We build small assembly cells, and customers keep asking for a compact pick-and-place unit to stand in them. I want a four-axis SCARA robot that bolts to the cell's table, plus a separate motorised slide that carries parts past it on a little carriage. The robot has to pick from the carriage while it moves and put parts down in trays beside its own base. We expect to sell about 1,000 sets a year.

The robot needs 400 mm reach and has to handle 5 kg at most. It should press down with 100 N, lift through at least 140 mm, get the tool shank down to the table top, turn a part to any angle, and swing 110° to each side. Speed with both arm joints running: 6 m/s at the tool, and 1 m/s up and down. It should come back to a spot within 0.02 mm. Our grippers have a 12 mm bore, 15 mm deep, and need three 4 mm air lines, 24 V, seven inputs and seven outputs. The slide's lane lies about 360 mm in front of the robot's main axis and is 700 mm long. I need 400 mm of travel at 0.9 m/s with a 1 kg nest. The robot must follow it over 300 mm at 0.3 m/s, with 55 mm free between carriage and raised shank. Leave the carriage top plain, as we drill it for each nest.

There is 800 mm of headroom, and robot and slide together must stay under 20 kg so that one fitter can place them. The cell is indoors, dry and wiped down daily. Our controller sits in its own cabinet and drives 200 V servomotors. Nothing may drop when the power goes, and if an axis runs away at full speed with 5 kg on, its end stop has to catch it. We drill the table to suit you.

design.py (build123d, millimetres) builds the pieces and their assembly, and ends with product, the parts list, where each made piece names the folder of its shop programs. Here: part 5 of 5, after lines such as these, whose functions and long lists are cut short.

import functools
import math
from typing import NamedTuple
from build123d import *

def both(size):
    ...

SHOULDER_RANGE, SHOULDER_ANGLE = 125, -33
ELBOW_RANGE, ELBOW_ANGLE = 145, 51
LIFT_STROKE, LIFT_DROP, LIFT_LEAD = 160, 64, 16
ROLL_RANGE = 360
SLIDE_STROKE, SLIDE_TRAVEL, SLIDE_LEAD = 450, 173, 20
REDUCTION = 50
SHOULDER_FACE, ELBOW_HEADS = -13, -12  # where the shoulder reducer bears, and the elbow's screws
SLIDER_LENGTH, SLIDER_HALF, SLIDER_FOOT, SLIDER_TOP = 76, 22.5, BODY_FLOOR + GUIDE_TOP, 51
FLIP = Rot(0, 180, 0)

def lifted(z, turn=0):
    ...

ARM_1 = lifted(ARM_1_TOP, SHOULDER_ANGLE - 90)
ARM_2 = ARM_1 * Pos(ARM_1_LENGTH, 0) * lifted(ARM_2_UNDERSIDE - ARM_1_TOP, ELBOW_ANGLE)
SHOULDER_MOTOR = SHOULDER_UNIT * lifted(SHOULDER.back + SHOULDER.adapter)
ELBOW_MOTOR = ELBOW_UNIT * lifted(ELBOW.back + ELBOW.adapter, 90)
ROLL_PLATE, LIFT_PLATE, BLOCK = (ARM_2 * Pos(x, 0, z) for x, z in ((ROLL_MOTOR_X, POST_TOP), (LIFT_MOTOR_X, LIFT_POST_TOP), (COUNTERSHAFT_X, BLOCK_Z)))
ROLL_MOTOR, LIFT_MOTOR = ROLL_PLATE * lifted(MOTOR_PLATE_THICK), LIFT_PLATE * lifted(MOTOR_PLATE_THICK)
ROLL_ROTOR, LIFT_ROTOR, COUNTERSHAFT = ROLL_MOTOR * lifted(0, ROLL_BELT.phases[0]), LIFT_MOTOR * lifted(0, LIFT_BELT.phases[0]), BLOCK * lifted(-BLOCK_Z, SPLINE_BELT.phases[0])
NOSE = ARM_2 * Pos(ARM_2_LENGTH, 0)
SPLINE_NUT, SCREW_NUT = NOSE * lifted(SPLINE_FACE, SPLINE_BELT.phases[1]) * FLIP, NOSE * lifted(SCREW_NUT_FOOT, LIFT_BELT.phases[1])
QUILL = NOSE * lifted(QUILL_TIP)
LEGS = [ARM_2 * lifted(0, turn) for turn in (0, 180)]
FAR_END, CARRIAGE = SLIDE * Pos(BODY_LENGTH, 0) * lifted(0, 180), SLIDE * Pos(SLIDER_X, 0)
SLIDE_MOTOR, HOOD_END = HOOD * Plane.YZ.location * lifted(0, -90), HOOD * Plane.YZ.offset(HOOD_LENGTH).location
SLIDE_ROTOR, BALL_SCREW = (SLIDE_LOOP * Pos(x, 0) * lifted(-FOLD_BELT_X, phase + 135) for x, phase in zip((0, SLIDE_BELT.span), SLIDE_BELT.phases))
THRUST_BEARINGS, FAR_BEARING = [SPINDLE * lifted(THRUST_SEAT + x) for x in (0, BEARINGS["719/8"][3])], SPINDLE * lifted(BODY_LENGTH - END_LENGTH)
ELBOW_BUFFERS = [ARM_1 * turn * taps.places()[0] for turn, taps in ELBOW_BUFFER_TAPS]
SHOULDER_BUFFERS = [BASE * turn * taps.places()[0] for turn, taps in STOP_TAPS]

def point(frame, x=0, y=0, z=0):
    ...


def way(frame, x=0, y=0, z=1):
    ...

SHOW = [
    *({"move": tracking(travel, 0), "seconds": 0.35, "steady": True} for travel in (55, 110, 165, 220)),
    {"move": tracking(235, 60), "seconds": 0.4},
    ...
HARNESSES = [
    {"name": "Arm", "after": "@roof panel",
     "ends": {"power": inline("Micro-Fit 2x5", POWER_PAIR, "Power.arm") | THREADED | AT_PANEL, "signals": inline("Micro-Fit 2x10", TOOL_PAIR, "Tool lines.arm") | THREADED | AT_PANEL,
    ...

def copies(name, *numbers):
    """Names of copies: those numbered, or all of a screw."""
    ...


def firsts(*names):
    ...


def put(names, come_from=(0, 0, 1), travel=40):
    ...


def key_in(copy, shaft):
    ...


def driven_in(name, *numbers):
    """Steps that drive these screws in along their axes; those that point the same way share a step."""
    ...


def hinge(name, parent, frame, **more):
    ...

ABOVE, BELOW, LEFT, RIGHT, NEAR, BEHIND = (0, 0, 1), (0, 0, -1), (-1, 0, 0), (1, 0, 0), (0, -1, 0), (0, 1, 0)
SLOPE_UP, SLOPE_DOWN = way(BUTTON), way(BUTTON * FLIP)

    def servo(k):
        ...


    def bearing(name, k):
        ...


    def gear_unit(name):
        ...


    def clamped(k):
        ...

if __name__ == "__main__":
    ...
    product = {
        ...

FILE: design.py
        # The controller must bar the two poses with shoulder and elbow both at the same end, where the quill would stand in the base.
        "joints": [
            hinge("shoulder", "base", ARM_1 * lifted(SHOULDER_FACE), moves="arm 1", range=[limit - SHOULDER_ANGLE for limit in both(SHOULDER_RANGE)]),
            hinge("elbow", "arm 1", ARM_2, moves="arm 2", range=[limit - ELBOW_ANGLE for limit in both(ELBOW_RANGE)]),
            hinge("roll", "arm 2", NOSE, moves="spline nut", range=both(ROLL_RANGE)),
            # The whole stroke is free once the arm has swung off the slide; its last 15 mm lie below the table's top, for work beyond the table's edge.
            {"name": "lift", "type": "slide", "on": "spline nut", "moves": "quill", "at": point(NOSE), "axis": ABOVE, "range": [LIFT_DROP - LIFT_STROKE, LIFT_DROP], "after": {"shoulder": 90}},
            {"name": "slide", "type": "slide", "on": "base", "moves": "carriage", "at": point(CARRIAGE, z=SLIDER_FOOT), "axis": RIGHT, "range": [-SLIDE_TRAVEL, SLIDE_STROKE - SLIDE_TRAVEL]},
            hinge("shoulder rotor", "base", SHOULDER_MOTOR * FLIP),
            hinge("elbow rotor", "arm 2", ELBOW_MOTOR),
            hinge("screw nut", "arm 2", SCREW_NUT),
            hinge("lift rotor", "arm 2", LIFT_MOTOR),
            hinge("countershaft", "arm 2", BLOCK),
            hinge("roll rotor", "arm 2", ROLL_MOTOR),
            hinge("slide screw", "base", THRUST_BEARINGS[1]),
            hinge("slide rotor", "base", SLIDE_MOTOR),
        ],

        "couples": [
            {"follows": "shoulder rotor", "drive": "shoulder", "ratio": -REDUCTION, "between": firsts("Shoulder wave generator", "Shoulder flexspline"), "unit": True},
            {"follows": "elbow rotor", "drive": "elbow", "ratio": REDUCTION, "between": firsts("Elbow wave generator", "Elbow flexspline"), "unit": True},
            {"follows": "screw nut", "drive": "lift", "ratio": -360 / LIFT_LEAD, "between": firsts("Screw nut", "Quill"), "unit": True},
            {"follows": "screw nut", "drive": "roll", "ratio": 1, "between": firsts("Screw nut", "Quill"), "unit": True},
            {"follows": "lift rotor", "drive": "screw nut", "between": firsts("Lift motor pulley", "Nut pulley"), "belt": "Lift belt-1"},
            {"follows": "countershaft", "drive": "roll", "between": firsts("Pinion", "Spline pulley"), "belt": "Spline belt-1"},
            {"follows": "roll rotor", "drive": "countershaft", "between": firsts("Roll motor pulley", "Countershaft pulley"), "belt": "Roll belt-1"},
            {"follows": "slide screw", "drive": "slide", "ratio": -360 / SLIDE_LEAD, "between": firsts("Ball screw", "Ball nut"), "unit": True},
            {"follows": "slide rotor", "drive": "slide screw", "between": firsts("Slide motor pulley", "Slide screw pulley"), "belt": "Slide belt-1"},
        ],
        # Motors give three times their rated torque for moments; strain wave units pass 70 %, belts 96 % and ball screws 90 %. The shoulder's peak is its reducer's, the roll's its belts'.
        "drives": [
            {"joint": "shoulder", "by": firsts("Shoulder motor", "Shoulder rotor"), "rated": 22, "peak": 56, "speed": 660},
            {"joint": "elbow", "by": servo(1)[:2], "rated": 11, "peak": 33, "speed": 660},
            {"joint": "lift", "by": firsts("Lift motor", "Lift rotor"), "rated": 135, "peak": 400, "speed": 1120, "brake": True, "with": "roll"},
            {"joint": "roll", "by": firsts("Roll motor", "Roll rotor"), "rated": 3.3, "peak": 7, "speed": 1500},
            {"joint": "slide", "by": servo(2)[:2], "rated": 85, "peak": 250, "speed": 1000},
        ],
        "tools": [{"on": "Quill-1", "at": point(QUILL), "payload_kg": 5}],
        "harnesses": HARNESSES,
        "order": [
            put("Mounting plate-1"), put(copies("Dowel", 1, 2)), *driven_in("Plate screw"), put("Base-1"), put(copies("Base washer", 1, 2, 3, 4)), *driven_in("Base screw"),
            {"group": "shoulder drive", "steps": [
                put("Shoulder flange-1"), put(copies("Dowel", 3, 4), BELOW), put("Shoulder motor seal-1", BELOW), put(firsts("Shoulder motor", "Shoulder rotor", "Shoulder encoder"), BELOW), *driven_in("Shoulder motor screw"),
                key_in("Shoulder key-1", SHOULDER_MOTOR), put("Shoulder wave generator-1"), put("Shoulder washer-1"), *driven_in("Shoulder end screw", 1),
                put("Shoulder flange seal-1"), put(gear_unit("Shoulder"))]},
            put("@shoulder drive", ABOVE, 120), *driven_in("Shoulder reducer screw"), put("Shoulder output seal-1"),
            *(put(f"Shoulder buffer-{k}", way(place)) for k, place in enumerate(SHOULDER_BUFFERS, 1)),
            put("Arm 1-1"), *driven_in("Shoulder output screw"), put("Elbow stop-1"), *driven_in("Stop screw"),
            *(put(f"Buffer-{k}", way(place)) for k, place in enumerate(ELBOW_BUFFERS, 1)), put("Elbow output seal-1"),
            {"group": "elbow drive", "steps": [
                put("Elbow flange-1"), put("Elbow motor seal-1"), put(servo(1)), *driven_in("Elbow motor screw"),
                key_in("Elbow key-1", ELBOW_MOTOR), put("Elbow wave generator-1", BELOW), put("Shaft washer-1", BELOW), *driven_in("End screw", 1)]},
            {"group": "bearing block", "steps": [
                put("Countershaft housing-1"), put(bearing("Countershaft", 1), ABOVE, 60), put(firsts("Inner spacer", "Outer spacer")), put(bearing("Countershaft", 2)),
                put("Countershaft retainer-1"), *driven_in("Retainer screw", 1, 2), put("Countershaft-1", BELOW, 60), put("Shoulder washer-2"), *driven_in("Shoulder end screw", 2)]},
            {"group": "roll motor", "steps": [put(firsts("Roll motor", "Roll rotor", "Roll encoder")), put("Roll motor pulley-1", BELOW), *driven_in("Set screw", 3, 4)]},
            {"group": "roll drive", "steps": [
                put("Roll plate-1"), put("@bearing block", ABOVE, 50), key_in("Countershaft key-1", COUNTERSHAFT), put("Countershaft pulley-1", BELOW), *driven_in("Set screw", 5, 6),
                key_in("Small key-1", COUNTERSHAFT), put("Pinion-1", BELOW), put("Shaft washer-2", BELOW), *driven_in("End screw", 2),
                put("@roll motor"), *driven_in("Motor screw", 1, 2), put("Roll belt-1", BELOW), *driven_in("Housing screw"), put("Spline belt-1", BELOW)]},
            {"group": "lift drive", "steps": [
                put(firsts("Lift motor", "Lift rotor", "Lift brake", "Lift encoder")), key_in("Motor key-1", LIFT_ROTOR), put("Lift motor pulley-1", BELOW), put("Shaft washer-3", BELOW), *driven_in("End screw", 3),
                *driven_in("Set screw", 1, 2), put("Motor plate-1", BELOW), *driven_in("Motor screw", 3, 4), put("Lift belt-1", BELOW)]},
            # The screw nut never leaves the quill; only the spline nut, whose balls are caged, is slid off the tip, onto the maker's transfer sleeve.
            # Each loose collar slides past its groove, and is drawn back over its ring.
            {"group": "quill unit", "steps": [
                put(["Quill-1", "Screw nut-1", "Nut bearing-2", "Nut end-2"]), put("Nut housing-1", BELOW, 190), *driven_in("Nut bearing screw", 5, 6, 7, 8),
                put("Nut pulley-1", BELOW, 190), *driven_in("Nut pulley screw"), put("Upper collar-1"), put("Snap ring-2"), *driven_in("Collar screw", 2)]},
            # Each drive stands at the slack end of its slots until the nut's pulley has dropped into its belt; it is then drawn back with a spring balance and screwed down.
            {"group": "second arm", "steps": [
                put("Arm 2 frame-1"), put(gear_unit("Elbow"), ABOVE, 60), put("Elbow flange seal-1"), put("@elbow drive"), *driven_in("Elbow reducer screw"),
                put(firsts("Nut bearing", "Spline nut", "Nut end"), ABOVE, 80), *driven_in("Nut bearing screw", 1, 2, 3, 4),
                put("@roll drive"), put("Spline pulley-1"), *driven_in("Spline pulley screw"), *driven_in("Tensioning screw", 1, 2, 3, 4, 5, 6),
                # With the match marks in line, the quill slides down through the slack lift belt and the spline nut without turning, and pushes the sleeve out below.
                put("@lift drive"), put("@quill unit", ABOVE, 280), *driven_in("Nut housing screw"), *driven_in("Tensioning screw", 7, 8, 9, 10),
                put("Lower collar-1", BELOW), put("Snap ring-1", BELOW, 30), *driven_in("Collar screw", 1)]},
            put("@second arm"), *driven_in("Elbow output screw"),
            put("Panel leg-1", way(LEGS[0], 0, 1, 0)), put("Panel leg-2", way(LEGS[1], 0, 1, 0)), *driven_in("Leg screw"), *driven_in("Earth screw", 1, 2),
            *(put(f"Earth nut-{k}", way(leg, 0, -1, 0), 10) for k, leg in enumerate(LEGS, 1)),
            {"group": "roof panel", "steps": [
                put("Service panel-1"), put("Conduit socket-1"), put("Conduit nut-1", BELOW), put(copies("Air coupling", 1, 2, 3)), put("Coupling nut-2", BELOW), put(copies("Coupling nut", 1, 3), BELOW),
                put("Circular socket-1", SLOPE_UP), put("Socket nut-1", SLOPE_DOWN), put(firsts("Brake button", "Brake button cap"), SLOPE_UP), put("Button nut-1", SLOPE_DOWN),
                put("Conduit fitting-2"), *clamped(1)]},
            put("@roof panel"), *driven_in("Service panel screw"),
            put("Cover-1", ABOVE, 220), *driven_in("Cover screw"), put("Socket cap-1", SLOPE_UP),  # the conduit's foot is still free, and passes the cover's window
            {"group": "gland", "steps": [put("Gland plate-1"), put("Conduit socket-2"), put("Conduit nut-2", BELOW), put("Conduit fitting-1"), *clamped(2)]},
            put("@gland"), *driven_in("Gland plate screw"),
            put("Battery holder-1", LEFT), *driven_in("Battery holder screw"), put("Backup cell-1", LEFT), put("Battery lid-1", LEFT), *driven_in("Battery lid screw"),
            {"group": "rear panel", "steps": [
                put("Connector panel-1"), put(["Circular socket-2", "Power inlet-1"], BEHIND), put("Socket nut-2", NEAR), *driven_in("Inlet screw"), put(copies("Inlet nut", 1, 2), NEAR),
                put(copies("Air coupling", 4, 5, 6), BEHIND), put("Coupling nut-5", NEAR), put(copies("Coupling nut", 4, 6), NEAR),
                *driven_in("Earth screw", 3), *driven_in("Main earth screw"), put(copies("Earth nut", 3, 4), NEAR), put("Earth nut-5", NEAR),
                put("Encoder socket-1", NEAR), put(copies("Jack post", 1, 2), BEHIND), put("Encoder board-1", NEAR), *driven_in("Board screw")]},
            put("@rear panel", BEHIND), *driven_in("Connector panel screw"),
            put("Front panel-1", NEAR, 140), *driven_in("Front panel screw"), *driven_in("Wing screw"),
            {"group": "fixed bearing", "steps": [
                put("Drive block-1"), put(bearing("Thrust", 1), RIGHT), put(bearing("Thrust", 2), RIGHT), put("Bearing retainer-1", RIGHT), *driven_in("Retainer screw", 3, 4), put(copies("Bumper", 1, 2, 3, 4), RIGHT)]},
            {"group": "spindle", "steps": [
                put(firsts("Ball screw", "Ball nut")), put("Slider-1", LEFT, 320), *driven_in("Ball nut screw"), put("@fixed bearing", LEFT, 70), put("Slide spacer-1", LEFT), put("Lock nut-1", LEFT),
                put(bearing("Slide", 1), RIGHT), put("Circlip-1", RIGHT), put("End block-1", RIGHT), put(copies("Bumper", 5, 6, 7, 8), LEFT)]},
            {"group": "hood end", "steps": [put("Hood end plate-1"), put(firsts("Cable gland", "Cable gland seal"), LEFT), put("Cable gland nut-1", RIGHT)]},
            # The rail and both blocks are held against the near edges of their seats while their screws are tightened.
            {"group": "linear axis", "steps": [
                put("Slide body-1"), put("Rail-1", ABOVE, 50), *driven_in("Rail screw"), put("Guide block-1", LEFT, 290), put("@spindle", ABOVE, 50), *driven_in("Block screw"), *driven_in("Slider screw"),
                put("Side pad-1", BEHIND), put("Side pad-2", NEAR), *driven_in("Pad screw"),
                put("Motor bracket-1", LEFT), *driven_in("Bracket screw"), put(servo(2), RIGHT), *driven_in("Motor screw", 5, 6),
                key_in("Motor key-2", SLIDE_ROTOR), put("Slide motor pulley-1", LEFT), *driven_in("Set screw", 7, 8),
                key_in("Small key-2", BALL_SCREW), put("Slide screw pulley-1", LEFT), *driven_in("Set screw", 9, 10), put("Slide belt-1", LEFT),
                put("Motor hood-2", NEAR, 15), *driven_in("Hood screw", 1, 2), put("@hood end", RIGHT), *driven_in("End plate screw", 1, 2),
                put("Motor hood-1", BEHIND), *driven_in("Hood screw", 3, 4), *driven_in("End plate screw", 3, 4), put("Belt case-1", LEFT), *driven_in("Belt case screw")]},
            put("@linear axis", NEAR, 150), *driven_in("Slide foot screw"), put("Slide cover-1", ABOVE, 15), *driven_in("Slide cover screw"), put("Slide table-1", RIGHT, 100), *driven_in("Table screw"),
        ],
        "show": SHOW,
        "stands": False,
        "part_of": "robot cell, with its table and controller",
        "mounted": firsts("Mounting plate", "Slide body"),
        # The robot's 13 kg, with an estimated 1.2 kg of plate and 3.8 kg of slide.
        "spec": {"grams": 18000, "volts": 200, "loads": [{"on": "Quill-1", "newtons": 100, "way": ABOVE, "at": point(QUILL)}]},
    }
